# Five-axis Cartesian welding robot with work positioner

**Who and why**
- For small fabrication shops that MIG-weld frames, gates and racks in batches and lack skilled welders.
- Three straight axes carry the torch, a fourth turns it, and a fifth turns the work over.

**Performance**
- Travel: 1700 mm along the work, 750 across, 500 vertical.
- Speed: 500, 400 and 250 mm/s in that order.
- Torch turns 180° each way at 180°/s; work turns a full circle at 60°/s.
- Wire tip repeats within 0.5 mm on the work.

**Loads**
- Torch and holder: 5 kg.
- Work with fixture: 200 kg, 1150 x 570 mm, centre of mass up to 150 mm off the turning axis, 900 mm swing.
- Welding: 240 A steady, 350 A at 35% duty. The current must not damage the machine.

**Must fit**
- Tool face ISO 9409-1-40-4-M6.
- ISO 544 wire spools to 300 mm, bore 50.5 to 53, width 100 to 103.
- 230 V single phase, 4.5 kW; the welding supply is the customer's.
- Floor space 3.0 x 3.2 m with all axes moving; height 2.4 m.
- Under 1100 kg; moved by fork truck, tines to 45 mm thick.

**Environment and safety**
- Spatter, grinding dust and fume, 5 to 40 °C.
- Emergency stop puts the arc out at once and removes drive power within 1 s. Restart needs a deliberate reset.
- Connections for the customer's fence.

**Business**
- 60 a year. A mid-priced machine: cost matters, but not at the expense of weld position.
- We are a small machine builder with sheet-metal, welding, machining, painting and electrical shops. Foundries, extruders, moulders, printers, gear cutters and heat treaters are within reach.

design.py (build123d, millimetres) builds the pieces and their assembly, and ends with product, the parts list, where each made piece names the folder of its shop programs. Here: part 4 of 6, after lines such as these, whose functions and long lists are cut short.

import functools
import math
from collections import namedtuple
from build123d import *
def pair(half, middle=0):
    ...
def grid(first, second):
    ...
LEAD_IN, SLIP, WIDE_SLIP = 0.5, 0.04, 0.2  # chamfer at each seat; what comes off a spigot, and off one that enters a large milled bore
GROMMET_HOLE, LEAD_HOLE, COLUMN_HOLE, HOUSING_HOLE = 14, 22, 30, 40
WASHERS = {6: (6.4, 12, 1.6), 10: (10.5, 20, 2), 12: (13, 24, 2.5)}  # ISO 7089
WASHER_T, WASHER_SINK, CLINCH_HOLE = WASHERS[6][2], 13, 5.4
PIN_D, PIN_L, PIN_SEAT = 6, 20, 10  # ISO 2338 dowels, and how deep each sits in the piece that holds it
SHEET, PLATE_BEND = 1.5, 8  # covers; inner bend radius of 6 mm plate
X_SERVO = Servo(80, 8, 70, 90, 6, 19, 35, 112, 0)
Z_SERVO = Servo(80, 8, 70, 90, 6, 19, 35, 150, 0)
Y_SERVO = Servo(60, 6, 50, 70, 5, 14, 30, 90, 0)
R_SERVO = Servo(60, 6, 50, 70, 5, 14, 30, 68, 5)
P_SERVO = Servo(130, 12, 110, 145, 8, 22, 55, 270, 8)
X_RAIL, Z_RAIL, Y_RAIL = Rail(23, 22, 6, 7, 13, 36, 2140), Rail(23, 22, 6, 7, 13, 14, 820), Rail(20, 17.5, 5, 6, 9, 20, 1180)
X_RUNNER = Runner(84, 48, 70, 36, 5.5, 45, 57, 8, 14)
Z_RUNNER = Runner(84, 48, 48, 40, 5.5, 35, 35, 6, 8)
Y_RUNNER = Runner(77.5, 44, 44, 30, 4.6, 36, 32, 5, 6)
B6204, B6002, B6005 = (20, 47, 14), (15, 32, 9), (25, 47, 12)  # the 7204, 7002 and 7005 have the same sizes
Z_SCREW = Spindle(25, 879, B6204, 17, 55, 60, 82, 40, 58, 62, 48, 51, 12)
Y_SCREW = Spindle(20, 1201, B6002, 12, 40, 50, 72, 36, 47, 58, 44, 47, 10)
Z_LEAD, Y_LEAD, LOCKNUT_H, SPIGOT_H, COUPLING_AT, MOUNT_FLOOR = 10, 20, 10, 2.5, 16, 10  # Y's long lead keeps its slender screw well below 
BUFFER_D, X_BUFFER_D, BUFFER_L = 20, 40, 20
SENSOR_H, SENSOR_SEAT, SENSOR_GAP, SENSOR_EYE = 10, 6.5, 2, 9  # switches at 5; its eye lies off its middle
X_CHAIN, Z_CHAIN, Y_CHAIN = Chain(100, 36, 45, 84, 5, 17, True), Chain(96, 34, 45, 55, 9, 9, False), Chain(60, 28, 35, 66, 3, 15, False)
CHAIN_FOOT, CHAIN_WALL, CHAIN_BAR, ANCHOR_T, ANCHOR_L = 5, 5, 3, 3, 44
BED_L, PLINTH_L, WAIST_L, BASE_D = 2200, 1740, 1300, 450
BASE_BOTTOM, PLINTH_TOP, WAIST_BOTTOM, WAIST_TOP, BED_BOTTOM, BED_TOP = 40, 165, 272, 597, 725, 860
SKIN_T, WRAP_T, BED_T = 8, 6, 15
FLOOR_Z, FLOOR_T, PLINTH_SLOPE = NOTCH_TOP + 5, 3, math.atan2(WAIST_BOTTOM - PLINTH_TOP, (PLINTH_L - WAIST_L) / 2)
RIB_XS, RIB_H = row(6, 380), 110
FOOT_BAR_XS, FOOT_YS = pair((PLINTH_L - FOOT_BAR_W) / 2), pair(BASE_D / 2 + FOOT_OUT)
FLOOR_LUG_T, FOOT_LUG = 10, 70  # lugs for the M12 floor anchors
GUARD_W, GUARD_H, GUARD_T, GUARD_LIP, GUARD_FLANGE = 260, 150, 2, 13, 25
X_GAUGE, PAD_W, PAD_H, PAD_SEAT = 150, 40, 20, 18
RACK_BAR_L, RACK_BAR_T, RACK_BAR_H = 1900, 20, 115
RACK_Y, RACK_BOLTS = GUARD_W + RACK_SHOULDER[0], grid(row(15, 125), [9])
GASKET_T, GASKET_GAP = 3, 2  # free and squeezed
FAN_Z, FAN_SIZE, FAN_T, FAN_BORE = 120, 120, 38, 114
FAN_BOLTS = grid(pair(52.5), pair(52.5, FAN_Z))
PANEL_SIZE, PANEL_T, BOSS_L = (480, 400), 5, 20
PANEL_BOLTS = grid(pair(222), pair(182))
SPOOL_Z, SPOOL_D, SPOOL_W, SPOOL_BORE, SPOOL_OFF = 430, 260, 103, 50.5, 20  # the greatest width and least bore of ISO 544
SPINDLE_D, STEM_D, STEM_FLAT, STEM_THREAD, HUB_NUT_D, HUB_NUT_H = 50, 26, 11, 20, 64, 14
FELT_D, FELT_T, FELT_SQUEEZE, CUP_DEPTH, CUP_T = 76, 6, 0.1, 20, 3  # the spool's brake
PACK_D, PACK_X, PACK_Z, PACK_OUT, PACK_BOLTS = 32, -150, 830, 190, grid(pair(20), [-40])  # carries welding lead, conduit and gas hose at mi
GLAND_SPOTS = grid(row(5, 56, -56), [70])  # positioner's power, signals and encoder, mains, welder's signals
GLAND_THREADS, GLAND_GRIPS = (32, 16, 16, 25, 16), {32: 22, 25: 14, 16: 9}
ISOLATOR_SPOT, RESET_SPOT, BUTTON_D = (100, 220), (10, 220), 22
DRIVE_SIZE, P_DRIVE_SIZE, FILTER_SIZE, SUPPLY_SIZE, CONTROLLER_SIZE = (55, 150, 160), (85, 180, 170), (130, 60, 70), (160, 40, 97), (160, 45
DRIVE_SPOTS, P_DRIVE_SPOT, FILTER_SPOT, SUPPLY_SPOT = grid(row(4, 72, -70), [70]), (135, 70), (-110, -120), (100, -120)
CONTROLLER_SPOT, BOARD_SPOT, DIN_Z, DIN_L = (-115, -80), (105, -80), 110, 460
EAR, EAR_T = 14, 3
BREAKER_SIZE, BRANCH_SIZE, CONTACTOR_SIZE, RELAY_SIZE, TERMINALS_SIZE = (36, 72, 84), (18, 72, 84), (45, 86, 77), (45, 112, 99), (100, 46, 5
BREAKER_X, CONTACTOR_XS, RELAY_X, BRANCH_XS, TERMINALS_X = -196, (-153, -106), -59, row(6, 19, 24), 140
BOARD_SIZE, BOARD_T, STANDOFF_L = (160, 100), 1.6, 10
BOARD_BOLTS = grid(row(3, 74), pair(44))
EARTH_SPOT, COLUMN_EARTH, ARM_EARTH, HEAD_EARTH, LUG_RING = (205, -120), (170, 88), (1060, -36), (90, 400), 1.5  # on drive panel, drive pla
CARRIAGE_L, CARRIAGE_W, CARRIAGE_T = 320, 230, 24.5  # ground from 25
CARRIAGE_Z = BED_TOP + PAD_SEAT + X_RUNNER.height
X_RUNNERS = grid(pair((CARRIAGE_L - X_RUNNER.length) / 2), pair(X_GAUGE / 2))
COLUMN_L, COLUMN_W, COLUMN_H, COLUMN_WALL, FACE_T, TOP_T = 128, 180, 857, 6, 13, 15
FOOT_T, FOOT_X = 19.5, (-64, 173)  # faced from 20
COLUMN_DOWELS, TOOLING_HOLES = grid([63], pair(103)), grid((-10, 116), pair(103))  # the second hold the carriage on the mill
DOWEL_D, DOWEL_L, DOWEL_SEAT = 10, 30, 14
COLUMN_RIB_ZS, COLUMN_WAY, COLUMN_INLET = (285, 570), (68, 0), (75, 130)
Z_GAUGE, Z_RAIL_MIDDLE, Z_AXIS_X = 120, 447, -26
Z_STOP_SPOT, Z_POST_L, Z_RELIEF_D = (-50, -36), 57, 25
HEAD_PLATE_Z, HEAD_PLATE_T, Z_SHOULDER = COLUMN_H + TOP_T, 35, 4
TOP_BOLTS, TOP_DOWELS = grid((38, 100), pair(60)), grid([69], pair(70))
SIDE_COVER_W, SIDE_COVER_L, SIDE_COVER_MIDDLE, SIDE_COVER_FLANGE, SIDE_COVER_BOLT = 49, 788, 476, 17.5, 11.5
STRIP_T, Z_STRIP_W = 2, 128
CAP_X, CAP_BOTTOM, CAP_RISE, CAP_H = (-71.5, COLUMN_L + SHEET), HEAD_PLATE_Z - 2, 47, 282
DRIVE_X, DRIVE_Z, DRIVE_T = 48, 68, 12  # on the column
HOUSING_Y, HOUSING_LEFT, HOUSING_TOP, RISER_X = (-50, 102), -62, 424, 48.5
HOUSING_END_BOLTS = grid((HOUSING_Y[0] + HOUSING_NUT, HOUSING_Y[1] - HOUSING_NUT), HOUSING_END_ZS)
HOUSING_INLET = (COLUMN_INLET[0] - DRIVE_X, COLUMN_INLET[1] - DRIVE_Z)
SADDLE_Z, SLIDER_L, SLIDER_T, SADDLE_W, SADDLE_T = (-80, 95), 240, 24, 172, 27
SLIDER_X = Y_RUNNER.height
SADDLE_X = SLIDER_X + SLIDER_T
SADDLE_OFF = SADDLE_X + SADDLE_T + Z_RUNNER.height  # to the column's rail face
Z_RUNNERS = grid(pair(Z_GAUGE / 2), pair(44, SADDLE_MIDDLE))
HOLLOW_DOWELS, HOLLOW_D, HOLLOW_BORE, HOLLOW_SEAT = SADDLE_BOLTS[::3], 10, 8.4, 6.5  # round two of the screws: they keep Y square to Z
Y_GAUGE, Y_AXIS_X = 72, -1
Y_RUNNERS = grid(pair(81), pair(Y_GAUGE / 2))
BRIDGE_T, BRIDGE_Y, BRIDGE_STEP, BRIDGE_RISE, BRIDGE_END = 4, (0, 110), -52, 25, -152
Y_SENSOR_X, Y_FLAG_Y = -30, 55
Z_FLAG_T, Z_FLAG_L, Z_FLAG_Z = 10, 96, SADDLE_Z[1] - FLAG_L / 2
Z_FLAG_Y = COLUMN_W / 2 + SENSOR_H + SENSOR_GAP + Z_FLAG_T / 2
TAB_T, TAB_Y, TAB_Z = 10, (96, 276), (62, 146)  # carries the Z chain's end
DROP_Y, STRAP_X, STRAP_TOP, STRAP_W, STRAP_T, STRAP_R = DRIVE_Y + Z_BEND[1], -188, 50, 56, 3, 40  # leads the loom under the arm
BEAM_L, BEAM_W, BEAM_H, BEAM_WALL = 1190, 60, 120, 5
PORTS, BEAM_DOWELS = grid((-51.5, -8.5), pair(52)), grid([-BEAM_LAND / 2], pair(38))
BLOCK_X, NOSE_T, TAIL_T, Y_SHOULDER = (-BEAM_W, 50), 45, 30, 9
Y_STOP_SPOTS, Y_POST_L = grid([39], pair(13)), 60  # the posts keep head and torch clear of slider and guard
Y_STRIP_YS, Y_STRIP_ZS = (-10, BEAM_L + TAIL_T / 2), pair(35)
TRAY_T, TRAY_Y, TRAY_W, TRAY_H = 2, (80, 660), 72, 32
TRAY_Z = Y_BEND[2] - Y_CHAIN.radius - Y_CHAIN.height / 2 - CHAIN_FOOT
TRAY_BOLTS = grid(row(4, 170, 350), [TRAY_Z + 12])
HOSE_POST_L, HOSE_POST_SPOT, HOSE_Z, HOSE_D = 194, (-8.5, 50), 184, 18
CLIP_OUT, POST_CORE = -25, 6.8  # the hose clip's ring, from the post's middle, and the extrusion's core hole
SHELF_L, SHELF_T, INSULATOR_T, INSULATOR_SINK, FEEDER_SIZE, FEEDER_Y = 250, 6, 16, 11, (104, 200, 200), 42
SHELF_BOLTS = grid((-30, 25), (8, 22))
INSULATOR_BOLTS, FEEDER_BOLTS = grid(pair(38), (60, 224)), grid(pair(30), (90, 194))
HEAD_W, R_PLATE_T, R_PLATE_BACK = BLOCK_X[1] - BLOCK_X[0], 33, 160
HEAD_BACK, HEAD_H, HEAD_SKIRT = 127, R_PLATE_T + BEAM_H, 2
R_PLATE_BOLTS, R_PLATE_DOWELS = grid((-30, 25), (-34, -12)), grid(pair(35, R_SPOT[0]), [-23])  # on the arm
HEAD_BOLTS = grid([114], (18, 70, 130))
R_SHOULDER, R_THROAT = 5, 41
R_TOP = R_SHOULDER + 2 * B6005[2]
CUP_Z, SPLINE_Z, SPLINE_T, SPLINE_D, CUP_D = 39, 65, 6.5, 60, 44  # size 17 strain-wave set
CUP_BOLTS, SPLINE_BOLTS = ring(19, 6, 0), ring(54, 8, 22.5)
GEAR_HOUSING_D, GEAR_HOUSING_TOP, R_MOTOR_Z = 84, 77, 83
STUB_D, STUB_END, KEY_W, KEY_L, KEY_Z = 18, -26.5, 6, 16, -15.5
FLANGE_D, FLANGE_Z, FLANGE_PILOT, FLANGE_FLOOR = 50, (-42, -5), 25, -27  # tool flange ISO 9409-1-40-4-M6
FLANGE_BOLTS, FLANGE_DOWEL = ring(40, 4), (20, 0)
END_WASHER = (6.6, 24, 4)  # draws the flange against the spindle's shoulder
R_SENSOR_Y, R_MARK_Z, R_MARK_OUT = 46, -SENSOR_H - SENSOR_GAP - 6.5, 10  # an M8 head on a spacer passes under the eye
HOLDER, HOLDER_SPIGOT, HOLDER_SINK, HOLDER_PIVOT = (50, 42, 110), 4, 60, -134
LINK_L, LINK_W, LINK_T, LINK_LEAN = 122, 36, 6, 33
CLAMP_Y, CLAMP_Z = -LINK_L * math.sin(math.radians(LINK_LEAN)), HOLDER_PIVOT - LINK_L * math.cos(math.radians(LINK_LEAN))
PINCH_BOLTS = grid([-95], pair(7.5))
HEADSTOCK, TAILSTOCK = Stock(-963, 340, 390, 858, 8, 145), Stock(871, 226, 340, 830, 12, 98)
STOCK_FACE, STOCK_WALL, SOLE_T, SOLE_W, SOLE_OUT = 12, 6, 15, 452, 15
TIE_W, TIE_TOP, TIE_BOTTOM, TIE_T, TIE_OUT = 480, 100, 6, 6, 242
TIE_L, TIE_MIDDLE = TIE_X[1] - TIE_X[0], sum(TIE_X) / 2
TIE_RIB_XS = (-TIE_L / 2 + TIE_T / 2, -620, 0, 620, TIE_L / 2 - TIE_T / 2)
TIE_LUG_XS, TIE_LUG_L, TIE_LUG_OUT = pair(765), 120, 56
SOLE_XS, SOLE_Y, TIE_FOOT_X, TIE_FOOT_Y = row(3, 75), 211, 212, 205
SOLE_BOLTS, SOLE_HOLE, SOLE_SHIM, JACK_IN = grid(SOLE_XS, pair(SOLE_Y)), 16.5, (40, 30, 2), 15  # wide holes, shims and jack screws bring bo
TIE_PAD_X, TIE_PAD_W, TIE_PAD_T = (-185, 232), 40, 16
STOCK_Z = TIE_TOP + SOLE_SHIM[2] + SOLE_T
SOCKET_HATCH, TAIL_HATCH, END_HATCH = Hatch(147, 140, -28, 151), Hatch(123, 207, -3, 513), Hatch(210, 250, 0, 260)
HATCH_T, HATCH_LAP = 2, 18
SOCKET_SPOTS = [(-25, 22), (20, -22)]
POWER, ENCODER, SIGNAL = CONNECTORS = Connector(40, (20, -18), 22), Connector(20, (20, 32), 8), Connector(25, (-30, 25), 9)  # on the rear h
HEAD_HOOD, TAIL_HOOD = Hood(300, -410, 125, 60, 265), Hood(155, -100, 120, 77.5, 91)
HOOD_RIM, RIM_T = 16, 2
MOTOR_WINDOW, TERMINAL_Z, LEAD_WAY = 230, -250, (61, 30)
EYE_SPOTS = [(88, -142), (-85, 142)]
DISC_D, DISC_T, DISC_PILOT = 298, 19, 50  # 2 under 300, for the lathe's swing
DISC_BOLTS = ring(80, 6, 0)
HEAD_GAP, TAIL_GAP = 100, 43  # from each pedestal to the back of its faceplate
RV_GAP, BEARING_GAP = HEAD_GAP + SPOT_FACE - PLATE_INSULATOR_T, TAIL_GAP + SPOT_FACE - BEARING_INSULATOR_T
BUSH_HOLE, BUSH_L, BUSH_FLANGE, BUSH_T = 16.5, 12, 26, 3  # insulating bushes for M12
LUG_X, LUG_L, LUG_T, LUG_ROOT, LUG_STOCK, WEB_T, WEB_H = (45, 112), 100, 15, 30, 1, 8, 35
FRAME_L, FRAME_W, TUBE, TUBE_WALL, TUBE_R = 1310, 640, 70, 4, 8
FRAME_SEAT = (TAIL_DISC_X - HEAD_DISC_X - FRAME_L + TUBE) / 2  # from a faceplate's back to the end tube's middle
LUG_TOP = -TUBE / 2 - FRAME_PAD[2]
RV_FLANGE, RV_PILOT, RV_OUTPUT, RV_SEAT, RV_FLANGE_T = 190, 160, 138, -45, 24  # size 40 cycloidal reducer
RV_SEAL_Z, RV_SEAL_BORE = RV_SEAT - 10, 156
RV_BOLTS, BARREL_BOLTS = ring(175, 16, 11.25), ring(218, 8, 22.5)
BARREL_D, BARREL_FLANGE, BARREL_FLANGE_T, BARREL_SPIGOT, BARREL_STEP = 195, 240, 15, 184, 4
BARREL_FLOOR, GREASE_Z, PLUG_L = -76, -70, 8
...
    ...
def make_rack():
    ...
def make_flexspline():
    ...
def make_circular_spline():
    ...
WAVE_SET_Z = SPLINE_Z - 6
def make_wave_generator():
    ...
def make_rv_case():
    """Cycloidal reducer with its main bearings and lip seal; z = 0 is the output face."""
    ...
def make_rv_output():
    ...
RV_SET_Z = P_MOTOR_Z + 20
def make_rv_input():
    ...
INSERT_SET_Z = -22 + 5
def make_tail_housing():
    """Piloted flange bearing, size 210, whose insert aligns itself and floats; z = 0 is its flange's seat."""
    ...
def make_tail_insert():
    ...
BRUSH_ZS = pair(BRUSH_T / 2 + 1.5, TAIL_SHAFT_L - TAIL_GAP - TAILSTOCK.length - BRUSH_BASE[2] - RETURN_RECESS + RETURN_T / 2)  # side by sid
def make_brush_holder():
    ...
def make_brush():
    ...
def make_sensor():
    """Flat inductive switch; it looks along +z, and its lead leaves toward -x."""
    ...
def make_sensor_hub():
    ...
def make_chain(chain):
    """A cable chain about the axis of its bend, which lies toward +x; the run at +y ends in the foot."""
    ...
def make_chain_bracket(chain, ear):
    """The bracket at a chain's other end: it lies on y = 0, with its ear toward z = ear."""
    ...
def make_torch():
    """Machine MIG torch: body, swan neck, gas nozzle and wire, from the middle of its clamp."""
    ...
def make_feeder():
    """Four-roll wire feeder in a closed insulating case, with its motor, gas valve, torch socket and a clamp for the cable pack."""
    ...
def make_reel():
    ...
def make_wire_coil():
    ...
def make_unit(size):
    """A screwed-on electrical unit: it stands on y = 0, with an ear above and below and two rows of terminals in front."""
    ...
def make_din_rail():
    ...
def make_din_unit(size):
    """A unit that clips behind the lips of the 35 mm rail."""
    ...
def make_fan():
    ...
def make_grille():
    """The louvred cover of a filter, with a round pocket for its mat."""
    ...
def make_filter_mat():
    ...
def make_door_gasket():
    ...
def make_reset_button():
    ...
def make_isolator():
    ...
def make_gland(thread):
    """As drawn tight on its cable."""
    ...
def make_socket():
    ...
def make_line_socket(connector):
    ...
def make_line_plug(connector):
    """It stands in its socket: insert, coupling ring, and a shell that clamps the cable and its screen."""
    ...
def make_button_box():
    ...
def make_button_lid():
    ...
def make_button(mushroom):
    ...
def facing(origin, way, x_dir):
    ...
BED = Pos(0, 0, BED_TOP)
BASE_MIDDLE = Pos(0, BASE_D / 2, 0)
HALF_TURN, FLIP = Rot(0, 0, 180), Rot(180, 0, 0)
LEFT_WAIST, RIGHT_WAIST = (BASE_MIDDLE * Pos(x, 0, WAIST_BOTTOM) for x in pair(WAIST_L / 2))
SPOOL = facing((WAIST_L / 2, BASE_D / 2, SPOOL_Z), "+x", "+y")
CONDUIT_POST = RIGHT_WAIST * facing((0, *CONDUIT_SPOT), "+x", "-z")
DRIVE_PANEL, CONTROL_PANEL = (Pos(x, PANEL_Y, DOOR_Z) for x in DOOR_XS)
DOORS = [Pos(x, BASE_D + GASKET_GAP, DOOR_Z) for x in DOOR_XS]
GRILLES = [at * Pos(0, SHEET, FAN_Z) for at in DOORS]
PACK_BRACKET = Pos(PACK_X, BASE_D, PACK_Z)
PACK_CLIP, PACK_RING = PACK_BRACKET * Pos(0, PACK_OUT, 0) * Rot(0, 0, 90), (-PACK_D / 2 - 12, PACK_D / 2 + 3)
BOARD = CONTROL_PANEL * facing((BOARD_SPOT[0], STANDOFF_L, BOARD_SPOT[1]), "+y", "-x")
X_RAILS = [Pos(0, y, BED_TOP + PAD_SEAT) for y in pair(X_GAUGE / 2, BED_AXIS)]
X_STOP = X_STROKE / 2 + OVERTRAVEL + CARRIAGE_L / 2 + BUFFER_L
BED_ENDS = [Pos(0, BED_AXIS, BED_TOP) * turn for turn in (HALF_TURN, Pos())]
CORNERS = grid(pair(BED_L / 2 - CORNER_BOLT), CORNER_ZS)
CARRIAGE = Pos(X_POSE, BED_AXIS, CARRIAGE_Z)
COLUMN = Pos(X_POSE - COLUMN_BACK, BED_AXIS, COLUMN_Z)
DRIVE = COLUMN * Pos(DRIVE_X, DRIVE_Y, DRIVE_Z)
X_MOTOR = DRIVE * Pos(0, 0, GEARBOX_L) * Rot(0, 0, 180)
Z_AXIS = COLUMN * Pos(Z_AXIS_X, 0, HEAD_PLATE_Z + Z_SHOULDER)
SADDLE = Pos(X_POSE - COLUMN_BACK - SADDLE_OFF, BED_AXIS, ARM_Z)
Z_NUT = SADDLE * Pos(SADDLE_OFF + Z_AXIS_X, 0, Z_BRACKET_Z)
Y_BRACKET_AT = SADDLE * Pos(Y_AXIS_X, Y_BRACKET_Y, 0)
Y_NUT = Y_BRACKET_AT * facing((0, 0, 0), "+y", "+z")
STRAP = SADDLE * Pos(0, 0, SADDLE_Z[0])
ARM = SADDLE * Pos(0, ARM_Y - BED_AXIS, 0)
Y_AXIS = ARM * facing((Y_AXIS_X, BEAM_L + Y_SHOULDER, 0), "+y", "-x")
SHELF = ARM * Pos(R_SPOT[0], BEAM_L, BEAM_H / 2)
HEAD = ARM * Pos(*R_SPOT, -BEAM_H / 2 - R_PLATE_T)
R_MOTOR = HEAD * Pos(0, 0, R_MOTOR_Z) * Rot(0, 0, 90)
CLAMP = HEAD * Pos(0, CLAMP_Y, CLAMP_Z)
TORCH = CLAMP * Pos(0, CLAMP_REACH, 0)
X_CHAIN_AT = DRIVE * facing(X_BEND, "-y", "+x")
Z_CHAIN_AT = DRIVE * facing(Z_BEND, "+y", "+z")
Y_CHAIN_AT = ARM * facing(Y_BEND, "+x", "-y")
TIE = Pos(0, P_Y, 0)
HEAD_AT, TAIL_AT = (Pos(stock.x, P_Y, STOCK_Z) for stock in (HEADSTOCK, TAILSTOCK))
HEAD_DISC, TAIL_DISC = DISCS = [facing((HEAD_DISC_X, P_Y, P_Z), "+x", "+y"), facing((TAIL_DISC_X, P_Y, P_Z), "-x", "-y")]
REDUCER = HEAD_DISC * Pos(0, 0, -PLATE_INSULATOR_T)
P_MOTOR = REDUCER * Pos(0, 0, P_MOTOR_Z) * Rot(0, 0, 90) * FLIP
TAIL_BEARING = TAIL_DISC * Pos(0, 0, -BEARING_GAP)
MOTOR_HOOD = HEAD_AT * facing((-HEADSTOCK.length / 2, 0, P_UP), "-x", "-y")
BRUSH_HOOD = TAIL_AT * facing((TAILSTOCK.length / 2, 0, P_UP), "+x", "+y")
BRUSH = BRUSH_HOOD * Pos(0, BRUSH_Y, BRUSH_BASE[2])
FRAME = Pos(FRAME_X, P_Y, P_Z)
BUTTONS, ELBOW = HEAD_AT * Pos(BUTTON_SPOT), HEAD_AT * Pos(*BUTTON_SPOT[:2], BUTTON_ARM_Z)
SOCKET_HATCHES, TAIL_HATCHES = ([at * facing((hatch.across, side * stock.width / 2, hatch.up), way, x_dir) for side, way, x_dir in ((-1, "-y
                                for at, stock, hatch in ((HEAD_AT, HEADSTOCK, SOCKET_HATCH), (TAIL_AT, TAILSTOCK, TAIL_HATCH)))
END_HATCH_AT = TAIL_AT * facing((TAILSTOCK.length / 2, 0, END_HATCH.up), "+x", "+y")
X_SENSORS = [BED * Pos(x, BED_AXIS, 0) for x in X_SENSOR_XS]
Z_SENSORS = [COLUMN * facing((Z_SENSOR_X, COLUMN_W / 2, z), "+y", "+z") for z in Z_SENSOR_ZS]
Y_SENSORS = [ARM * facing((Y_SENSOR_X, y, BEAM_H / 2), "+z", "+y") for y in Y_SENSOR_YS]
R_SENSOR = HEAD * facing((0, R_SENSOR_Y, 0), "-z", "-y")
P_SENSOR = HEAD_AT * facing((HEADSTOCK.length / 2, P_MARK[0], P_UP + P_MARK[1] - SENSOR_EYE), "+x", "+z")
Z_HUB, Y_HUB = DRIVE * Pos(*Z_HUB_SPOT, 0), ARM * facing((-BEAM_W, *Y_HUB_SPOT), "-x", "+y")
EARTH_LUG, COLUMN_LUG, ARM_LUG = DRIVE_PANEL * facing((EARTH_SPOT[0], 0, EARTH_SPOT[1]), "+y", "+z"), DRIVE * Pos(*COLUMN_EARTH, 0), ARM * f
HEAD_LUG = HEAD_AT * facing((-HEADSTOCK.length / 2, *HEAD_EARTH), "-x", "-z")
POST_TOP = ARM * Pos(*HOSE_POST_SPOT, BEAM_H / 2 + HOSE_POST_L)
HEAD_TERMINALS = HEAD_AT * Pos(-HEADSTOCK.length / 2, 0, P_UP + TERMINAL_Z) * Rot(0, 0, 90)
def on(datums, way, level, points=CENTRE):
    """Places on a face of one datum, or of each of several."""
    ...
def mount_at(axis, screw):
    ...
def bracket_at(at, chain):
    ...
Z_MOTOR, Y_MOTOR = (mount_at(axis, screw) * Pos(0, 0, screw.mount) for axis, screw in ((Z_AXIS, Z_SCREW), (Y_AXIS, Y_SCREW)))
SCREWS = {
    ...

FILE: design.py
    "Z bracket screw": ("ISO7380 M4x10", "saddle", on(SADDLE, "+x", SADDLE_X + TAB_T + ANCHOR_T - 0.5, Z_ANCHOR_BOLTS)),
    "Y bracket screw": ("ISO7380 M4x8", "saddle", on(SADDLE, "-z", SADDLE_Z[1] + BRIDGE_RISE - ANCHOR_T + 0.5, Y_ANCHOR_BOLTS)),
    "Y rail screw": ("ISO4762 M5x20", "arm", on(ARM, "+x", Y_RAIL.seat, Y_RAIL_BOLTS)),
    "Nose screw": ("ISO4762 M6x60", "arm", on(ARM, "-y", -NOSE_T, PORTS)),
    "Y post screw": ("ISO4762 M6x60", "arm", on(ARM, "-y", -NOSE_T, Y_STOP_SPOTS)),
    "Tail screw": ("ISO4762 M6x45", "arm", on(ARM, "+y", BEAM_L + TAIL_T, PORTS)),
    "Y motor screw": ("ISO4762 M5x90", "arm", on(Y_MOTOR, "+z", Y_SERVO.flange, motor_bolts(Y_SERVO))),
    "Arm cover screw": ("ISO7380 M4x10", "arm", on(ARM, "+x", BLOCK_X[1] + STRIP_T, grid(Y_STRIP_YS, Y_STRIP_ZS))),
    "Tray screw": ("ISO7380 M4x8", "arm", on(ARM, "-x", -BEAM_W - TRAY_T, TRAY_BOLTS)),
    "Y chain screw": ("ISO7380 M4x10", "arm", on(ARM, "-z", TRAY_Z - TRAY_T, Y_FOOT_BOLTS)),
    "Y sensor screw": ("ISO4762 M3x12", "arm", on(ARM, "+z", BEAM_H / 2 + SENSOR_SEAT, Y_SENSOR_BOLTS)),
    "Y hub screw": ("ISO4762 M4x12", "arm", on(Y_HUB, "+z", 5, hub_bolts())),
    "Arm earth screw": ("ISO4762 M5x8", "arm", on(ARM_LUG, "+z", LUG_RING)),
    "Post stud": ("ROD M8x25", "arm", on(ARM, "+z", BEAM_H / 2 + 15, [HOSE_POST_SPOT])),
    "Clip screw": ("ISO7380 M8x16", "arm", on(POST_TOP, "+z", 1.8)),
    "Shelf screw": ("ISO4762 M6x20", "arm", on(ARM, "+z", BEAM_H / 2 + SHELF_T, shifted(SHELF_BOLTS, 0, BEAM_L))),
    "Insulator screw": ("ISO4762 M6x12", "arm", on(SHELF, "+z", SHELF_T + INSULATOR_T - INSULATOR_SINK + WASHER_T, INSULATOR_BOLTS)),
    "Feeder screw": ("ISO4762 M6x25", "arm", on(SHELF, "-z", SHELF_T - WASHER_T, FEEDER_BOLTS)),
    "Head screw": ("ISO4762 M6x40", "arm", on(ARM, "-z", 7 - BEAM_H / 2 - R_PLATE_T, R_PLATE_BOLTS)),
    "Spline screw": ("ISO4762 M3x12", "arm", on(HEAD, "+z", SPLINE_Z + SPLINE_T, SPLINE_BOLTS)),
    "R motor screw": ("ISO4762 M5x65", "arm", on(R_MOTOR, "+z", R_SERVO.flange, motor_bolts(R_SERVO))),
    "R sensor screw": ("ISO4762 M3x12", "arm", on(HEAD, "-z", -SENSOR_SEAT, R_SENSOR_BOLTS)),
    "Head cover screw": ("ISO7380 M4x8", "arm", [p for way, x in zip(("-x", "+x"), pair(HEAD_W / 2 + SHEET)) for p in on(HEAD, way, x, HEAD_BOLTS)]),
    "Wave set screw": ("ISO4026 M4x5", "r rotor", on(HEAD, "-y", -R_SERVO.shaft / 2 - 5, [(0, WAVE_SET_Z)])),
    "Cup screw": ("ISO4762 M4x12", "torch", on(HEAD, "+z", CUP_Z + 3, CUP_BOLTS)),
    "Flange end screw": ("ISO4762 M6x20", "torch", on(HEAD, "-z", FLANGE_FLOOR - END_WASHER[2])),
    "Flange screw": ("ISO4762 M6x60", "torch", on(HEAD, "-z", FLANGE_Z[0] - HOLDER[2] + HOLDER_SINK, FLANGE_BOLTS)),
    "Flange set screw": ("ISO4026 M6x12", "torch", on(HEAD, "+x", STUB_D / 2 + 2.5 + 12, [(0, KEY_Z)])),
    "Home mark": ("ISO4762 M8x20", "torch", on(HEAD, "+y", FLANGE_D / 2 + R_MARK_OUT, [(0, R_MARK_Z)])),
    "Pivot screw": ("ISO4762 M8x25", "torch", [p for way, x in zip(("-x", "+x"), pair(HOLDER[0] / 2 + LINK_T)) for p in on(HEAD, way, x, [(0, HOLDER_PIVOT), (CLAMP_Y, CLAMP_Z)])]),
    "Pinch screw": ("ISO4762 M6x45", "torch", on(CLAMP, "+x", HOLDER[0] / 2, PINCH_BOLTS)),
    "Sole screw": ("ISO4762 M12x40", "base", on([HEAD_AT, TAIL_AT], "+z", WASHERS[12][2], SOLE_BOLTS)),
    "Jack screw": ("ISO4762 M10x20", "base", [p for at, stock in ((HEAD_AT, HEADSTOCK), (TAIL_AT, TAILSTOCK)) for p in on(at, "+z", TIE_TOP + 20 - STOCK_Z, jack_spots(stock))]),
    "Barrel screw": ("ISO4762 M10x25", "base", on(REDUCER, "+z", BARREL_FLANGE_T - RV_GAP, BARREL_BOLTS)),
    "Reducer screw": ("ISO4762 M8x35", "base", on(REDUCER, "+z", RV_SEAT + RV_FLANGE_T, RV_BOLTS)),
    "P motor screw": ("ISO4762 M8x25", "base", on(P_MOTOR, "+z", P_SERVO.flange, motor_bolts(P_SERVO))),
    "P sensor screw": ("ISO4762 M3x12", "base", on(HEAD_AT, "+x", HEADSTOCK.length / 2 + SENSOR_SEAT, P_SENSOR_BOLTS)),
    "Terminal screw": ("ISO4762 M4x8", "base", on(HEAD_TERMINALS, "+y", EAR_T, ear_bolts(TERMINALS_SIZE))),
    "Head earth screw": ("ISO4762 M5x8", "base", on(HEAD_LUG, "+z", LUG_RING)),
    "Tail bearing screw": ("ISO4762 M12x35", "base", on(TAIL_BEARING, "+z", 13 + BUSH_T + WASHERS[12][2], TAIL_BOLTS)),
    "Brush base screw": ("ISO4762 M6x16", "base", on(BRUSH, "+z", WASHER_T - BRUSH_SINK, BRUSH_BASE_BOLTS)),
    "Brush screw": ("ISO4762 M5x65", "base", on(BRUSH, "+z", HOLDER_L, BRUSH_BOLTS)),
    "Hood screw": ("ISO7380 M4x8", "base", on(MOTOR_HOOD, "+z", RIM_T, hood_bolts(HEAD_HOOD)) + on(BRUSH_HOOD, "+z", RIM_T, hood_bolts(TAIL_HOOD))),
    "Hatch screw": ("ISO7380 M4x8", "base", [p for at, hatch in ((SOCKET_HATCHES, SOCKET_HATCH), (TAIL_HATCHES, TAIL_HATCH), (END_HATCH_AT, END_HATCH)) for p in on(at, "+z", HATCH_T, hatch_bolts(hatch))]),
    "Button box screw": ("ISO7380 M4x10", "base", on(BUTTONS, "-z", -BUTTON_PLATE[2], BUTTON_BOLTS)),
    "Input set screw": ("ISO4026 M6x6", "p rotor", on(REDUCER, "-y", -P_SERVO.shaft / 2 - 6, [(0, RV_SET_Z)])),
    "Insert set screw": ("ISO4026 M6x8", "frame", on(TAIL_BEARING, "+y", (TAIL_SHAFT_D - SLIP) / 2 + 8, [(0, INSERT_SET_Z)])),
    "Faceplate screw": ("ISO4762 M12x35", "frame", on(TAIL_DISC, "+z", DISC_T + WASHERS[12][2], DISC_BOLTS)),
    "Output screw": ("ISO4762 M12x50", "frame", on(HEAD_DISC, "+z", DISC_T + BUSH_T + WASHERS[12][2], DISC_BOLTS)),
    "P flag screw": ("ISO4762 M6x30", "frame", on(HEAD_DISC, "+z", DISC_T, [P_MARK])),
    "Return disc screw": ("ISO4762 M6x55", "frame", on(TAIL_DISC, "-z", RETURN_RECESS - RETURN_T - TAIL_SHAFT_L, RETURN_BOLTS)),
    "Frame screw": ("ISO4762 M12x30", "frame", on(DISCS, "-y", LUG_TOP - LUG_T, grid(FRAME_BOLT_XS, [FRAME_SEAT]))),
}


def placed(piece, places):
    return [place * piece for place in places]


def washered(name, d=6):
    return placed(make_ring(*WASHERS[d]), [place * Pos(0, 0, -WASHERS[d][2]) for place in SCREWS[name][2]])


def bushed(name):
    return placed(make_bush(), [place * Pos(0, 0, -WASHERS[12][2] - BUSH_T) for place in SCREWS[name][2]])


def screwed(name):
    standard, _, places = SCREWS[name]
    return placed(make_screw(standard), places)


if __name__ == "__main__":
    sensor, buffer, hub = make_sensor(), make_buffer(BUFFER_D, 6), make_sensor_hub()
    sockets, line_sockets = on(SOCKET_HATCHES[0], "+z", HATCH_T, SOCKET_SPOTS), {c: on(SOCKET_HATCHES[1], "+z", HATCH_T, [c.spot])[0] for c in CONNECTORS}
    pin, dowel, reset = make_dowel(PIN_D, PIN_L), make_dowel(DOWEL_D, DOWEL_L), on(LEFT_WAIST, "-x", 0, [RESET_SPOT])[0]
    glands = on(LEFT_WAIST, "-x", 0, GLAND_SPOTS)
    glands_of = {d: [at for at, thread in zip(glands, GLAND_THREADS) if thread == d] for d in GLAND_GRIPS}
    nuts_of = {d: on(places, "+z", -WRAP_T - 6) for d, places in glands_of.items()}
    base_feet = [BASE_MIDDLE * Pos(x, y, 0) * turn for x, turn in zip(FOOT_BAR_XS, (HALF_TURN, Pos())) for y in FOOT_YS]
    tie_lugs = [TIE * Pos(TIE_MIDDLE + x, 0, 0) * turn * Pos(0, TIE_W / 2, 0) for x in TIE_LUG_XS for turn in (HALF_TURN, Pos())]
    z_pair, y_pair = (on(axis, "+z", 0) + on(axis, "+z", screw.bearing[2]) for axis, screw in ((Z_AXIS, Z_SCREW), (Y_AXIS, Y_SCREW)))
    z_float, y_float = (axis * Pos(0, 0, -screw.length - screw.bearing[2]) for axis, screw in ((Z_AXIS, Z_SCREW), (Y_AXIS, Y_SCREW)))
    r_pair = on(HEAD, "+z", R_SHOULDER) + on(HEAD, "+z", R_SHOULDER + B6005[2])
    assembly = Compound(children=[
        make_base_front(),  # Base front-1
        Pos(0, BASE_D - SKIN_T, 0) * make_base_back(),  # Base back-1
        *placed(make_plinth_end(), [BASE_MIDDLE * turn * Pos(WAIST_L / 2, 0, 0) for turn in (HALF_TURN, Pos())]),  # Plinth end
        *placed(make_bed_end(), [BASE_MIDDLE * turn * Pos(WAIST_L / 2, 0, WAIST_TOP) for turn in (HALF_TURN, Pos())]),  # Bed end
        RIGHT_WAIST * make_spool_waist(),  # Spool waist-1
        LEFT_WAIST * make_inlet_waist(),  # Inlet waist-1
        BASE_MIDDLE * Pos(0, 0, FLOOR_Z) * make_base_floor(),  # Base floor-1
        *placed(make_bed_rib(), [BASE_MIDDLE * Pos(x, 0, BED_TOP - BED_T) for x in RIB_XS]),  # Bed rib
        BED * make_bed_plate(),  # Bed plate-1
        *placed(make_foot_bar(), [BASE_MIDDLE * Pos(x, 0, BASE_BOTTOM) for x in FOOT_BAR_XS]),  # Foot bar
        *placed(make_levelling_foot(20, 80, 72, FOOT_LUG), base_feet),  # Base foot
        *placed(make_nut(20, 30, 18), on(base_feet, "+z", BASE_BOTTOM)),  # Base foot nut
        *placed(make_floor_anchor(), on(base_feet, "+z", 0, [(FOOT_LUG, 0)]) + on(tie_lugs, "+z", 0, [(0, TIE_LUG_OUT / 2)])),  # Floor anchor
        *placed(make_rail_pad(), [at * Pos(0, 0, -PAD_SEAT) * turn for at, turn in zip(X_RAILS, (Pos(), HALF_TURN))]),  # Rail pad
        BED * Pos(0, GUARD_W, 0) * make_rack_bar(),  # Rack bar-1
        BED * Pos(0, GUARD_T, 0) * make_guard_bar(),  # Guard bar-1
        *placed(make_x_stop(), [at * Pos(X_STOP, 0, 0) for at in BED_ENDS]),  # X stop
        *placed(make_buffer(X_BUFFER_D, 8), on(BED_ENDS, "-x", X_STOP, [(0, CARRIAGE_Z + CARRIAGE_T / 2 - BED_TOP)])),  # X buffer
        *placed(make_rail(X_RAIL), X_RAILS),  # X rail
        BED * Pos(0, RACK_Y, RACK_BAR_H) * make_rack(),  # Rack-1
        BED * make_front_guard(),  # Front guard-1
        BED * Pos(0, GUARD_W, 0) * HALF_TURN * make_rear_guard(),  # Rear guard-1
        *placed(make_end_guard(), [at * Pos(BED_L / 2, 0, 0) for at in BED_ENDS]),  # End guard
        *placed(make_clinch_nut(), on(BED, "+y", 2 * GUARD_T, CORNERS) + on(BED, "-y", GUARD_W - 2 * GUARD_T, CORNERS) + on(DRIVE, "+x", HOUSING_LEFT + SHEET, HOUSING_END_BOLTS)),  # Clinch nut
        *placed(sensor, X_SENSORS),  # X sensor
        *placed(make_grommet(4, GROMMET_HOLE, BED_T), on(BED, "+z", 0, X_SENSOR_WAYS)),  # Bed grommet
        bracket_at(X_CHAIN_AT, X_CHAIN) * make_chain_bracket(X_CHAIN, -1),  # X chain bracket-1
        *placed(make_panel_boss(), on([DRIVE_PANEL, CONTROL_PANEL], "+y", -PANEL_T - BOSS_L, PANEL_BOLTS)),  # Panel boss
        DRIVE_PANEL * make_drive_panel(),  # Drive panel-1
        CONTROL_PANEL * make_control_panel(),  # Control panel-1
        *placed(make_unit(DRIVE_SIZE), [DRIVE_PANEL * Pos(x, 0, z) for x, z in DRIVE_SPOTS]),  # Servo drive
        DRIVE_PANEL * Pos(P_DRIVE_SPOT[0], 0, P_DRIVE_SPOT[1]) * make_unit(P_DRIVE_SIZE),  # P servo drive-1
        DRIVE_PANEL * Pos(FILTER_SPOT[0], 0, FILTER_SPOT[1]) * make_unit(FILTER_SIZE),  # Mains filter-1
        DRIVE_PANEL * Pos(SUPPLY_SPOT[0], 0, SUPPLY_SPOT[1]) * make_unit(SUPPLY_SIZE),  # Power supply-1
        CONTROL_PANEL * Pos(CONTROLLER_SPOT[0], 0, CONTROLLER_SPOT[1]) * make_unit(CONTROLLER_SIZE),  # Motion controller-1
        *placed(make_earth_lug(), [EARTH_LUG, COLUMN_LUG, ARM_LUG, HEAD_LUG]),  # Earth lug
        CONTROL_PANEL * Pos(0, 0, DIN_Z) * make_din_rail(),  # DIN rail-1
        CONTROL_PANEL * Pos(BREAKER_X, 0, DIN_Z) * make_din_unit(BREAKER_SIZE),  # Breaker-1
        *placed(make_din_unit(CONTACTOR_SIZE), [CONTROL_PANEL * Pos(x, 0, DIN_Z) for x in CONTACTOR_XS]),  # Contactor
        CONTROL_PANEL * Pos(RELAY_X, 0, DIN_Z) * make_din_unit(RELAY_SIZE),  # Safety relay-1
        *placed(make_din_unit(BRANCH_SIZE), [CONTROL_PANEL * Pos(x, 0, DIN_Z) for x in BRANCH_XS[:4]]),  # Drive breaker
        CONTROL_PANEL * Pos(BRANCH_XS[4], 0, DIN_Z) * make_din_unit(BRANCH_SIZE),  # P drive breaker-1
        CONTROL_PANEL * Pos(BRANCH_XS[5], 0, DIN_Z) * make_din_unit(BRANCH_SIZE),  # Control breaker-1
        CONTROL_PANEL * Pos(TERMINALS_X, 0, DIN_Z) * make_din_unit(TERMINALS_SIZE),  # Terminal row-1
        *placed(make_standoff(), on(BOARD, "+z", -STANDOFF_L, BOARD_BOLTS)),  # Standoff
        BOARD * make_interface_board(),  # Interface board-1
        *placed(make_door(), DOORS),  # Door
        DOORS[0] * Pos(0, 0, FAN_Z) * make_fan(),  # Fan-1
        *placed(make_door_gasket(), on(DOORS, "+z", 0, [(0, -GASKET_T)])),  # Door gasket
        *placed(make_grille(), GRILLES),  # Filter grille
        *placed(make_filter_mat(), GRILLES),  # Filter mat
        *placed(make_nut(4, 7, 3.2), on(DOORS[1], "-y", 0, FAN_BOLTS)),  # Filter nut
        PACK_BRACKET * make_pack_bracket(),  # Pack bracket-1
        PACK_CLIP * make_clip(PACK_D, PACK_RING, 6),  # Pack clip-1
        reset * make_reset_button(),  # Reset button-1
        reset * Pos(0, 0, -WRAP_T - 6) * make_nut(BUTTON_D, 27, 6),  # Reset button nut-1
        on(LEFT_WAIST, "-x", 0, [ISOLATOR_SPOT])[0] * make_isolator(),  # Isolator-1
        *placed(make_gland(32), glands_of[32]),  # Large gland
        *placed(make_nut(32, 41, 6), nuts_of[32]),  # Large gland nut
        *placed(make_gland(25), glands_of[25]),  # Medium gland
        *placed(make_nut(25, 32, 6), nuts_of[25]),  # Medium gland nut
        *placed(make_gland(16), glands_of[16]),  # Small gland
        *placed(make_nut(16, 22, 6), nuts_of[16]),  # Small gland nut
        BED * make_loom_grommet(),  # Loom grommet-1
        SPOOL * make_spool_spindle(),  # Spool spindle-1
        SPOOL * Pos(0, 0, SPOOL_OFF) * make_reel(),  # Reel-1
        SPOOL * Pos(0, 0, SPOOL_OFF + 6) * make_wire_coil(),  # Wire coil-1
        SPOOL * Pos(0, 0, SPOOL_END) * make_ring(SPOOL_BORE, FELT_D, FELT_T),  # Drag washer-1
        SPOOL * Pos(0, 0, CUP_SEAT) * make_drag_cup(),  # Drag cup-1
        SPOOL * Pos(0, 0, CUP_SEAT - CUP_DEPTH) * make_drag_spring(),  # Drag spring-1
        SPOOL * Pos(0, 0, NUT_SEAT) * make_hub_nut(),  # Hub nut-1
        on(SPOOL, "+x", STEM_THREAD / 2 + 12, [(0, NUT_SEAT + HUB_NUT_H / 2)])[0] * make_screw("ISO4026 M6x12"),  # Hub lock screw-1
        CONDUIT_POST * make_conduit_post(),  # Conduit post-1

        *placed(make_runner(X_RUNNER, X_RAIL), [CARRIAGE * Pos(x, y, -X_RUNNER.height) for x, y in X_RUNNERS]),  # X block
        CARRIAGE * make_carriage(),  # Carriage-1
        CARRIAGE * make_x_flag(),  # X flag-1
        *placed(dowel, on(COLUMN, "+z", -FOOT_T - DOWEL_SEAT, COLUMN_DOWELS)),  # Column dowel
        COLUMN * make_column_foot(),  # Column foot-1
        COLUMN * make_column_shell(),  # Column shell-1
        COLUMN * make_column_face(),  # Column face-1
        *placed(make_column_rib(), [COLUMN * Pos(0, 0, z) for z in COLUMN_RIB_ZS]),  # Column rib
        COLUMN * Pos(0, 0, COLUMN_H) * make_column_top(),  # Column top-1
        *placed(dowel, on(COLUMN, "+z", COLUMN_H, TOP_DOWELS)),  # Top dowel
        COLUMN * Pos(0, COLUMN_W / 2, DRIVE_Z) * make_drive_ledge(),  # Drive ledge-1
        COLUMN * Pos(*Z_STOP_SPOT, 0) * make_z_stop_post(),  # Z stop post-1
        *placed(buffer, on(COLUMN, "+z", Z_POST_L, [Z_STOP_SPOT]) + on(COLUMN, "-z", HEAD_PLATE_Z, [Z_STOP_SPOT])),  # Z buffer
        *placed(make_rail(Z_RAIL), [COLUMN * facing((0, y, Z_RAIL_MIDDLE), "-x", "+z") for y in pair(Z_GAUGE / 2)]),  # Z rail
        COLUMN * Pos(0, 0, HEAD_PLATE_Z) * make_z_bearing_plate(),  # Z bearing plate-1
        Z_AXIS * make_ball_screw(Z_SCREW),  # Z ball screw-1
        *placed(make_inner_ring(B6204), z_pair),  # Z thrust inner
        *placed(make_outer_ring(B6204), z_pair),  # Z thrust outer
        z_float * make_inner_ring(B6204),  # Z float inner-1
        z_float * make_outer_ring(B6204),  # Z float outer-1
        Z_AXIS * Pos(0, 0, 2 * B6204[2]) * make_shim(37, B6204),  # Z shim-1
        Z_AXIS * Pos(0, 0, 2 * B6204[2]) * make_locknut(B6204, 32, LOCKNUT_H),  # Z locknut-1
        Z_AXIS * Pos(0, 0, 2 * B6204[2] + COUPLING_AT) * make_coupling(Z_SCREW, Z_SERVO),  # Z coupling-1
        mount_at(Z_AXIS, Z_SCREW) * make_z_motor_mount(),  # Z motor mount-1
        Z_MOTOR * make_servo(Z_SERVO),  # Z motor-1
        Z_MOTOR * make_rotor(Z_SERVO),  # Z rotor-1
        *placed(make_z_side_cover(), [COLUMN * Pos(0, 0, SIDE_COVER_MIDDLE) * turn * Pos(0, -COLUMN_W / 2, 0) for turn in (Pos(), FLIP)]),  # Z side cover
        COLUMN * Pos(FOOT_X[0], 0, 0) * make_z_cover_strip(),  # Z cover strip-1

        COLUMN * Pos(0, 0, CAP_BOTTOM) * make_cap(),  # Cap-1
        COLUMN * Pos(CAP_X[0], 0, CAP_BOTTOM) * make_cap_side(),  # Cap side-1
        COLUMN * Pos(0, 0, CAP_BOTTOM) * make_cap_lid(),  # Cap lid-1
        *placed(sensor, Z_SENSORS),  # Z sensor
        DRIVE * make_drive_plate(),  # Drive plate-1
        DRIVE * make_gearbox(),  # Gearbox-1
        DRIVE * make_gearbox_input(),  # Gearbox input-1
        DRIVE * make_gearbox_output(),  # Gearbox output-1
        DRIVE * Pos(0, 0, PINION_Z) * make_pinion(),  # Pinion-1
        DRIVE * Pos(0, 0, -DRIVE_T) * make_pinion_guard(),  # Pinion guard-1
        X_MOTOR * make_servo(X_SERVO),  # X motor-1
        X_MOTOR * make_rotor(X_SERVO),  # X rotor-1
        Z_HUB * hub,  # Z sensor hub-1
        DRIVE * Pos(0, HOUSING_Y[0], 0) * make_housing_front(),  # Housing front-1
        DRIVE * Pos(0, DRIVE_BACK, 0) * make_housing_back(),  # Housing back-1
        DRIVE * make_housing_roof(),  # Housing roof-1
        DRIVE * Pos(HOUSING_LEFT, 0, 0) * make_housing_end(),  # Housing end-1
        X_CHAIN_AT * make_chain(X_CHAIN),  # X chain-1
        Z_CHAIN_AT * make_chain(Z_CHAIN),  # Z chain-1

        *placed(make_runner(Z_RUNNER, Z_RAIL), [SADDLE * facing((SADDLE_OFF, y, z), "-x", "+z") for y, z in Z_RUNNERS]),  # Z block
        SADDLE * Pos(SADDLE_X, 0, 0) * make_saddle(),  # Saddle-1
        *placed(make_hollow_dowel(), on(SADDLE, "-x", SADDLE_X, HOLLOW_DOWELS)),  # Hollow dowel
        Z_NUT * make_z_nut_bracket(),  # Z nut bracket-1
        Z_NUT * make_ball_nut(Z_SCREW),  # Z ball nut-1
        SADDLE * Pos(SLIDER_X, 0, 0) * make_slider(),  # Slider-1
        *placed(make_runner(Y_RUNNER, Y_RAIL), [SADDLE * facing((0, y, z), "+x", "+y") for y, z in Y_RUNNERS]),  # Y block
        Y_BRACKET_AT * make_y_nut_bracket(),  # Y nut bracket-1
        Y_NUT * make_ball_nut(Y_SCREW),  # Y ball nut-1
        SADDLE * Pos(0, 0, SADDLE_Z[1]) * make_chain_bridge(),  # Chain bridge-1
        SADDLE * Pos(Y_SENSOR_X, Y_FLAG_Y, SADDLE_Z[1]) * Rot(0, 0, 90) * make_y_flag(),  # Y flag-1
        SADDLE * Pos(SADDLE_X, 0, 0) * make_chain_tab(),  # Chain tab-1
        STRAP * make_loom_strap(),  # Loom strap-1
        *placed(make_cable_tie(), on(STRAP, "+z", 0, grid((-40, -130), [DROP_Y])) + [SADDLE * facing((STRAP_X, DROP_Y, STRAP_TOP - 25), "+x", "-z")]),  # Cable tie
        SADDLE * Pos(SADDLE_X + TAB_T, Z_FLAG_Y, Z_FLAG_Z) * make_z_flag(),  # Z flag-1
        bracket_at(Z_CHAIN_AT, Z_CHAIN) * make_chain_bracket(Z_CHAIN, 1),  # Z chain bracket-1
        bracket_at(Y_CHAIN_AT, Y_CHAIN) * make_chain_bracket(Y_CHAIN, -1),  # Y chain bracket-1

        ARM * make_beam(),  # Beam-1
        *placed(make_rail(Y_RAIL), [ARM * facing((0, BEAM_L / 2, z), "+x", "+y") for z in pair(Y_GAUGE / 2)]),  # Y rail
        ARM * make_nose_block(),  # Nose block-1
        ARM * Pos(0, BEAM_L, 0) * make_y_bearing_plate(),  # Y bearing plate-1
        *placed(pin, on(ARM, "-y", PIN_SEAT, BEAM_DOWELS) + on(ARM, "+y", BEAM_L - PIN_SEAT, BEAM_DOWELS)),  # Beam dowel
        *placed(pin, on(ARM, "-z", PIN_SEAT - BEAM_H / 2, R_PLATE_DOWELS)),  # Head dowel
        *placed(make_y_stop_post(), on(ARM, "+y", 0, Y_STOP_SPOTS)),  # Y stop post
        *placed(buffer, on(ARM, "+y", Y_POST_L, Y_STOP_SPOTS) + on(ARM, "-y", BEAM_L, Y_STOP_SPOTS)),  # Y buffer
        Y_AXIS * make_ball_screw(Y_SCREW),  # Y ball screw-1
        *placed(make_inner_ring(B6002), y_pair),  # Y thrust inner
        *placed(make_outer_ring(B6002), y_pair),  # Y thrust outer
        y_float * make_inner_ring(B6002),  # Y float inner-1
        y_float * make_outer_ring(B6002),  # Y float outer-1
        Y_AXIS * Pos(0, 0, 2 * B6002[2]) * make_shim(26, B6002),  # Y shim-1
        Y_AXIS * Pos(0, 0, 2 * B6002[2]) * make_locknut(B6002, 25, LOCKNUT_H),  # Y locknut-1
        Y_AXIS * Pos(0, 0, 2 * B6002[2] + COUPLING_AT) * make_coupling(Y_SCREW, Y_SERVO),  # Y coupling-1
        mount_at(Y_AXIS, Y_SCREW) * make_y_motor_mount(),  # Y motor mount-1
        Y_MOTOR * make_servo(Y_SERVO),  # Y motor-1
        Y_MOTOR * make_rotor(Y_SERVO),  # Y rotor-1
        ARM * Pos(BLOCK_X[1], 0, 0) * make_arm_cover(),  # Arm cover-1
        ARM * make_chain_tray(),  # Chain tray-1
        Y_CHAIN_AT * make_chain(Y_CHAIN),  # Y chain-1
        *placed(sensor, Y_SENSORS),  # Y sensor
        Y_HUB * hub,  # Y sensor hub-1
        ARM * Pos(*HOSE_POST_SPOT, BEAM_H / 2) * make_hose_post(),  # Hose post-1
        POST_TOP * make_clip(HOSE_D, (CLIP_OUT, HOSE_Z - HOSE_POST_L), 8),  # Hose clip-1
        SHELF * make_feeder_shelf(),  # Feeder shelf-1
        SHELF * Pos(0, 0, SHELF_T) * make_feeder_insulator(),  # Feeder insulator-1
        SHELF * Pos(0, 0, SHELF_T + INSULATOR_T) * make_feeder(),  # Wire feeder-1

        HEAD * make_head_floor(),  # Head floor-1
        *placed(make_inner_ring(B6005), r_pair),  # R bearing inner
        *placed(make_outer_ring(B6005), r_pair),  # R bearing outer
        HEAD * make_r_spindle(),  # R spindle-1
        HEAD * Pos(0, 0, R_SHOULDER) * FLIP * make_locknut(B6005, 38, 7),  # R locknut-1
        HEAD * Pos(0, 0, R_TOP) * make_shim(37, B6005),  # R shim-1
        HEAD * make_gear_housing(),  # Gear housing-1
        HEAD * make_flexspline(),  # Flexspline-1
        HEAD * Pos(0, 0, SPLINE_Z) * make_circular_spline(),  # Circular spline-1
        HEAD * Rot(0, 0, 90) * make_wave_generator(),  # Wave generator-1
        HEAD * Pos(0, 0, GEAR_HOUSING_TOP) * make_r_motor_flange(),  # R motor flange-1
        R_MOTOR * make_servo(R_SERVO),  # R motor-1
        R_MOTOR * make_rotor(R_SERVO),  # R rotor-1
        R_SENSOR * sensor,  # R sensor-1
        HEAD * make_head_cover(),  # Head cover-1
        HEAD * Pos(0, 0, HEAD_H) * make_head_lid(),  # Head lid-1
        HEAD * Pos(STUB_D / 2 - 3.5, 0, KEY_Z) * make_key(),  # Flange key-1
        HEAD * make_torch_flange(),  # Torch flange-1
        HEAD * Pos(0, 0, FLANGE_FLOOR - END_WASHER[2]) * make_ring(*END_WASHER),  # Flange end washer-1
        HEAD * Pos(*FLANGE_DOWEL, FLANGE_Z[0] - PIN_SEAT) * pin,  # Holder dowel-1
        on(HEAD, "+y", FLANGE_D / 2, [(0, R_MARK_Z)])[0] * make_ring(8.4, 12, R_MARK_OUT),  # Mark spacer-1
        HEAD * Pos(0, 0, FLANGE_Z[0]) * make_torch_holder(),  # Torch holder-1
        *placed(make_torch_link(), [HEAD * Pos(x, 0, HOLDER_PIVOT) * Rot(-LINK_LEAN, 0, 0) for x in pair((HOLDER[0] + LINK_T) / 2)]),  # Torch link
        CLAMP * make_torch_clamp(),  # Torch clamp-1
        TORCH * make_torch_sleeve(),  # Torch sleeve-1
        TORCH * make_torch(),  # Torch-1

        TIE * Pos(TIE_MIDDLE, 0, 0) * make_floor_tie(),  # Floor tie-1
        *placed(make_tie_rib(), [TIE * Pos(TIE_MIDDLE + x, 0, 0) for x in TIE_RIB_XS]),  # Tie rib
        *placed(make_tie_pad(), [TIE * Pos(stock.x, 0, TIE_TOP - TIE_T - TIE_PAD_T / 2) * turn * side * Pos(0, TIE_FOOT_Y, 0) for stock, turn in ((HEADSTOCK, HALF_TURN), (TAILSTOCK, Pos())) for side in (Pos(), FLIP)]),  # Tie pad
        *placed(make_levelling_foot(16, 50, 125), on(TIE, "+z", 0, TIE_FEET)),  # Tie foot
        *placed(make_tie_lug(), tie_lugs),  # Tie lug
        *placed(make_sole_shim(), [at * Pos(x, y, -SOLE_T) * Rot(0, 0, math.copysign(90, -y)) for at in (HEAD_AT, TAIL_AT) for x, y in SOLE_BOLTS]),  # Sole shim
        *placed(make_nut(16, 24, 14.8), on(TIE, "+z", TIE_TOP, TIE_FEET)),  # Tie foot nut
        HEAD_AT * make_headstock_sole(),  # Headstock sole-1
        HEAD_AT * Pos(HEAD_SIDE[1], 0, 0) * make_headstock_face(),  # Headstock face-1
        HEAD_AT * Pos(-HEADSTOCK.length / 2, 0, 0) * make_headstock_end(),  # Headstock end-1
        HEAD_AT * Pos(0, -HEADSTOCK.width / 2, 0) * make_headstock_front(),  # Headstock front-1
        HEAD_AT * Pos(0, HEADSTOCK.width / 2 - STOCK_WALL, 0) * make_headstock_back(),  # Headstock back-1
        HEAD_AT * Pos(0, 0, HEADSTOCK.height) * make_headstock_top(),  # Headstock top-1
        TAIL_AT * make_tailstock_sole(),  # Tailstock sole-1
        TAIL_AT * Pos(-TAILSTOCK.length / 2, 0, 0) * make_tailstock_face(),  # Tailstock face-1
        TAIL_AT * Pos(TAIL_SIDE[1], 0, 0) * make_tailstock_end(),  # Tailstock end-1
        *placed(make_tailstock_side(), [TAIL_AT * Pos(0, y, 0) for y in (-TAILSTOCK.width / 2, TAILSTOCK.width / 2 - STOCK_WALL)]),  # Tailstock side
        TAIL_AT * Pos(0, 0, TAILSTOCK.height) * make_tailstock_top(),  # Tailstock top-1
        *placed(make_gusset(), [at * turn * Pos(x, stock.width / 2, 0) for at, stock in ((HEAD_AT, HEADSTOCK), (TAIL_AT, TAILSTOCK)) for turn in (HALF_TURN, Pos()) for x in pair(stock.gussets)]),  # Gusset
        *placed(make_lifting_eye(), [TAIL_AT * Pos(*spot, TAILSTOCK.height) * Rot(0, 0, turn) for spot, turn in zip(EYE_SPOTS, (35, -20))]),  # Lifting eye
        SOCKET_HATCHES[0] * make_socket_hatch(),  # Socket hatch-1
        SOCKET_HATCHES[1] * make_drive_hatch(),  # Drive hatch-1
        line_sockets[POWER] * make_line_socket(POWER),  # Power socket-1
        line_sockets[POWER] * make_line_plug(POWER),  # Power plug-1
        line_sockets[POWER] * Pos(0, 0, -HATCH_T - 5) * make_nut(POWER.thread, 46, 5),  # Power socket nut-1
        line_sockets[ENCODER] * make_line_socket(ENCODER),  # Encoder socket-1
        line_sockets[ENCODER] * make_line_plug(ENCODER),  # Encoder plug-1
        line_sockets[ENCODER] * Pos(0, 0, -HATCH_T - 5) * make_nut(ENCODER.thread, 24, 5),  # Encoder socket nut-1
        line_sockets[SIGNAL] * make_line_socket(SIGNAL),  # Signal socket-1
        line_sockets[SIGNAL] * make_line_plug(SIGNAL),  # Signal plug-1
        line_sockets[SIGNAL] * Pos(0, 0, -HATCH_T - 5) * make_nut(SIGNAL.thread, 30, 5),  # Signal socket nut-1
        *placed(make_socket(), sockets),  # Socket
        *placed(make_nut(28, 33, 5), [at * Pos(0, 0, -HATCH_T - 5) for at in sockets]),  # Socket nut
        *placed(make_tail_hatch(), TAIL_HATCHES),  # Tail hatch
        END_HATCH_AT * make_end_hatch(),  # End hatch-1
        MOTOR_HOOD * make_motor_hood_rim(),  # Motor hood rim-1
        MOTOR_HOOD * make_motor_hood_wrap(),  # Motor hood wrap-1
        MOTOR_HOOD * make_motor_hood_face(),  # Motor hood face-1
        BRUSH_HOOD * make_brush_hood_rim(),  # Brush hood rim-1
        BRUSH_HOOD * make_brush_hood_wrap(),  # Brush hood wrap-1
        BRUSH_HOOD * make_brush_hood_face(),  # Brush hood face-1
        REDUCER * make_reducer_barrel(),  # Reducer barrel-1
        *placed(make_grease_plug(), [p for way, y in zip(("-y", "+y"), pair(BARREL_D / 2 - 1)) for p in on(REDUCER, way, y, [(0, GREASE_Z)])]),  # Grease plug
        REDUCER * make_rv_case(),  # Reducer case-1
        REDUCER * make_rv_output(),  # Reducer output-1
        REDUCER * Rot(0, 0, 90) * make_rv_input(),  # Reducer input-1
        REDUCER * Pos(0, 0, P_MOTOR_Z + 0.8) * make_o_ring(P_SERVO.pilot),  # Motor seal-1
        REDUCER * Pos(0, 0, RV_SEAL_Z) * make_o_ring(RV_SEAL_BORE),  # Reducer seal-1
        P_MOTOR * make_servo(P_SERVO),  # P motor-1
        P_MOTOR * make_rotor(P_SERVO),  # P rotor-1
        P_SENSOR * sensor,  # P sensor-1
        HEAD_TERMINALS * make_unit(TERMINALS_SIZE),  # Headstock terminals-1
        ELBOW * facing((0, 0, 0), "+x", "+y") * make_button_arm(),  # Button arm-1
        ELBOW * facing((0, 0, 0), "-x", "+z") * make_button_post(),  # Button post-1
        BUTTONS * make_button_bracket(),  # Button bracket-1
        BUTTONS * make_button_box(),  # Button box-1
        BUTTONS * Pos(0, 0, BUTTON_BOX[2]) * make_button_lid(),  # Button box lid-1
        BUTTONS * Pos(-BUTTON_PITCH, 0, BUTTON_BOX[2] + BUTTON_LID) * make_button(False),  # Start button-1
        BUTTONS * Pos(0, 0, BUTTON_BOX[2] + BUTTON_LID) * make_button(True),  # Emergency stop-1
        BUTTONS * Pos(BUTTON_PITCH, 0, BUTTON_BOX[2] + BUTTON_LID) * make_button(False),  # Stop button-1
        TAIL_BEARING * make_tail_housing(),  # Tail bearing-1
        TAIL_BEARING * make_bearing_insulator(),  # Bearing insulator-1
        REDUCER * make_faceplate_insulator(),  # Faceplate insulator-1
        TAIL_BEARING * make_tail_insert(),  # Tail bearing insert-1
        TAIL_DISC * make_tail_shaft(),  # Tail shaft-1
        TAIL_DISC * Pos(0, 0, RETURN_RECESS - RETURN_T - TAIL_SHAFT_L) * make_return_disc(),  # Return disc-1
        BRUSH * Pos(0, 0, -BRUSH_BASE[2]) * make_brush_insulator(),  # Brush insulator-1
        BRUSH * make_brush_holder(),  # Brush holder-1
        *placed(make_brush(), [BRUSH * Pos(0, 0, z) for z in BRUSH_ZS]),  # Brush
        *placed(make_faceplate(), DISCS),  # Faceplate
        *placed(make_frame_lug(), [at * Pos(x, LUG_TOP, DISC_T) for at in DISCS for x in (0, -sum(LUG_X))]),  # Frame lug
        *placed(make_lug_web(), [at * Pos(x, LUG_TOP - LUG_T, DISC_T) for at in DISCS for x in pair(LUG_X[1] - WEB_T / 2)[::-1]]),  # Lug web
        HEAD_DISC * Pos(*P_MARK, SENSOR_H + SENSOR_GAP - HEAD_GAP) * make_p_flag(),  # P flag-1
        *placed(make_frame_side(), [FRAME * turn * Pos(0, (TUBE - FRAME_W) / 2, 0) for turn in (Pos(), HALF_TURN)]),  # Frame side
        *placed(make_frame_end(), [FRAME * Rot(0, 0, turn) * Pos(0, (TUBE - FRAME_L) / 2, 0) for turn in (-90, 90)]),  # Frame end
        *placed(make_frame_pad(), [FRAME * Pos(x, 0, -TUBE / 2) for x in pair((FRAME_L - TUBE) / 2)]),  # Frame pad

        *washered("Insulator screw"),  # Insulator washer
        *washered("Feeder screw"),  # Feeder washer
        *washered("Brush base screw"),  # Brush base washer
        *washered("Ledge screw", 10),  # Ledge washer
        *washered("Sole screw", 12),  # Sole washer
        *washered("Faceplate screw", 12),  # Faceplate washer
        *washered("Output screw", 12),  # Output washer
        *washered("Tail bearing screw", 12),  # Tail bearing washer
        *bushed("Output screw"),  # Output bush
        *bushed("Tail bearing screw"),  # Tail bearing bush
        on(HEAD_AT, "+y", STOCK_WALL - HEADSTOCK.width / 2, [BUTTON_WAY])[0] * make_grommet(9, GROMMET_HOLE, STOCK_WALL),  # Button grommet-1
        on(HEAD_AT, "+x", HEADSTOCK.length / 2, [P_SENSOR_WAY])[0] * make_grommet(6, GROMMET_HOLE, STOCK_FACE),  # Sensor grommet-1
        on(BRUSH_HOOD, "-y", TAIL_HOOD.bottom, [LEAD_WAY])[0] * make_grommet(16, LEAD_HOLE, SHEET),  # Lead grommet-1
        on(COLUMN, "+y", COLUMN_W / 2, [COLUMN_INLET])[0] * make_grommet(24, COLUMN_HOLE, COLUMN_WALL),  # Column grommet-1
        on(DRIVE, "-y", HOUSING_Y[0], [HOUSING_INLET])[0] * make_grommet(35, HOUSING_HOLE, SHEET),  # Housing grommet-1
        *screwed("X rail screw"),  # X rail screw
        *screwed("Rack screw"),  # Rack screw
        *screwed("Front guard screw"),  # Front guard screw
        *screwed("Rear guard screw"),  # Rear guard screw
        *screwed("Corner screw"),  # Corner screw
        *screwed("Door screw"),  # Door screw
        *screwed("Fan screw"),  # Fan screw
        *screwed("Filter screw"),  # Filter screw
        *screwed("Pack bracket screw"),  # Pack bracket screw
        *screwed("Pack clip screw"),  # Pack clip screw
        *screwed("Panel screw"),  # Panel screw
        *screwed("Unit screw"),  # Unit screw
        *screwed("Earth screw"),  # Earth screw
        *screwed("Board screw"),  # Board screw
        *screwed("Isolator screw"),  # Isolator screw
        *screwed("Spindle screw"),  # Spindle screw
        *screwed("Conduit post screw"),  # Conduit post screw
        *screwed("Conduit set screw"),  # Conduit set screw
        *screwed("X sensor screw"),  # X sensor screw
        *screwed("X bracket screw"),  # X bracket screw
        *screwed("X block screw"),  # X block screw
        *screwed("X flag screw"),  # X flag screw
        *screwed("Column screw"),  # Column screw
        *screwed("Z rail screw"),  # Z rail screw
        *screwed("Side cover screw"),  # Side cover screw
        *screwed("Top screw"),  # Top screw
        *screwed("Z motor screw"),  # Z motor screw
        *screwed("Z strip screw"),  # Z strip screw
        *screwed("Cap screw"),  # Cap screw
        *screwed("Z sensor screw"),  # Z sensor screw
        *screwed("Ledge screw"),  # Ledge screw
        *screwed("Gearbox screw"),  # Gearbox screw
        *screwed("Pinion guard screw"),  # Pinion guard screw
        *screwed("X motor screw"),  # X motor screw
        *screwed("Z hub screw"),  # Z hub screw
        *screwed("Column earth screw"),  # Column earth screw
        *screwed("Housing screw"),  # Housing screw
        *screwed("Housing end screw"),  # Housing end screw
        *screwed("X chain screw"),  # X chain screw
        *screwed("Z chain screw"),  # Z chain screw
        *screwed("Pinion set screw"),  # Pinion set screw
        *screwed("Z block screw"),  # Z block screw
        *screwed("Z nut screw"),  # Z nut screw
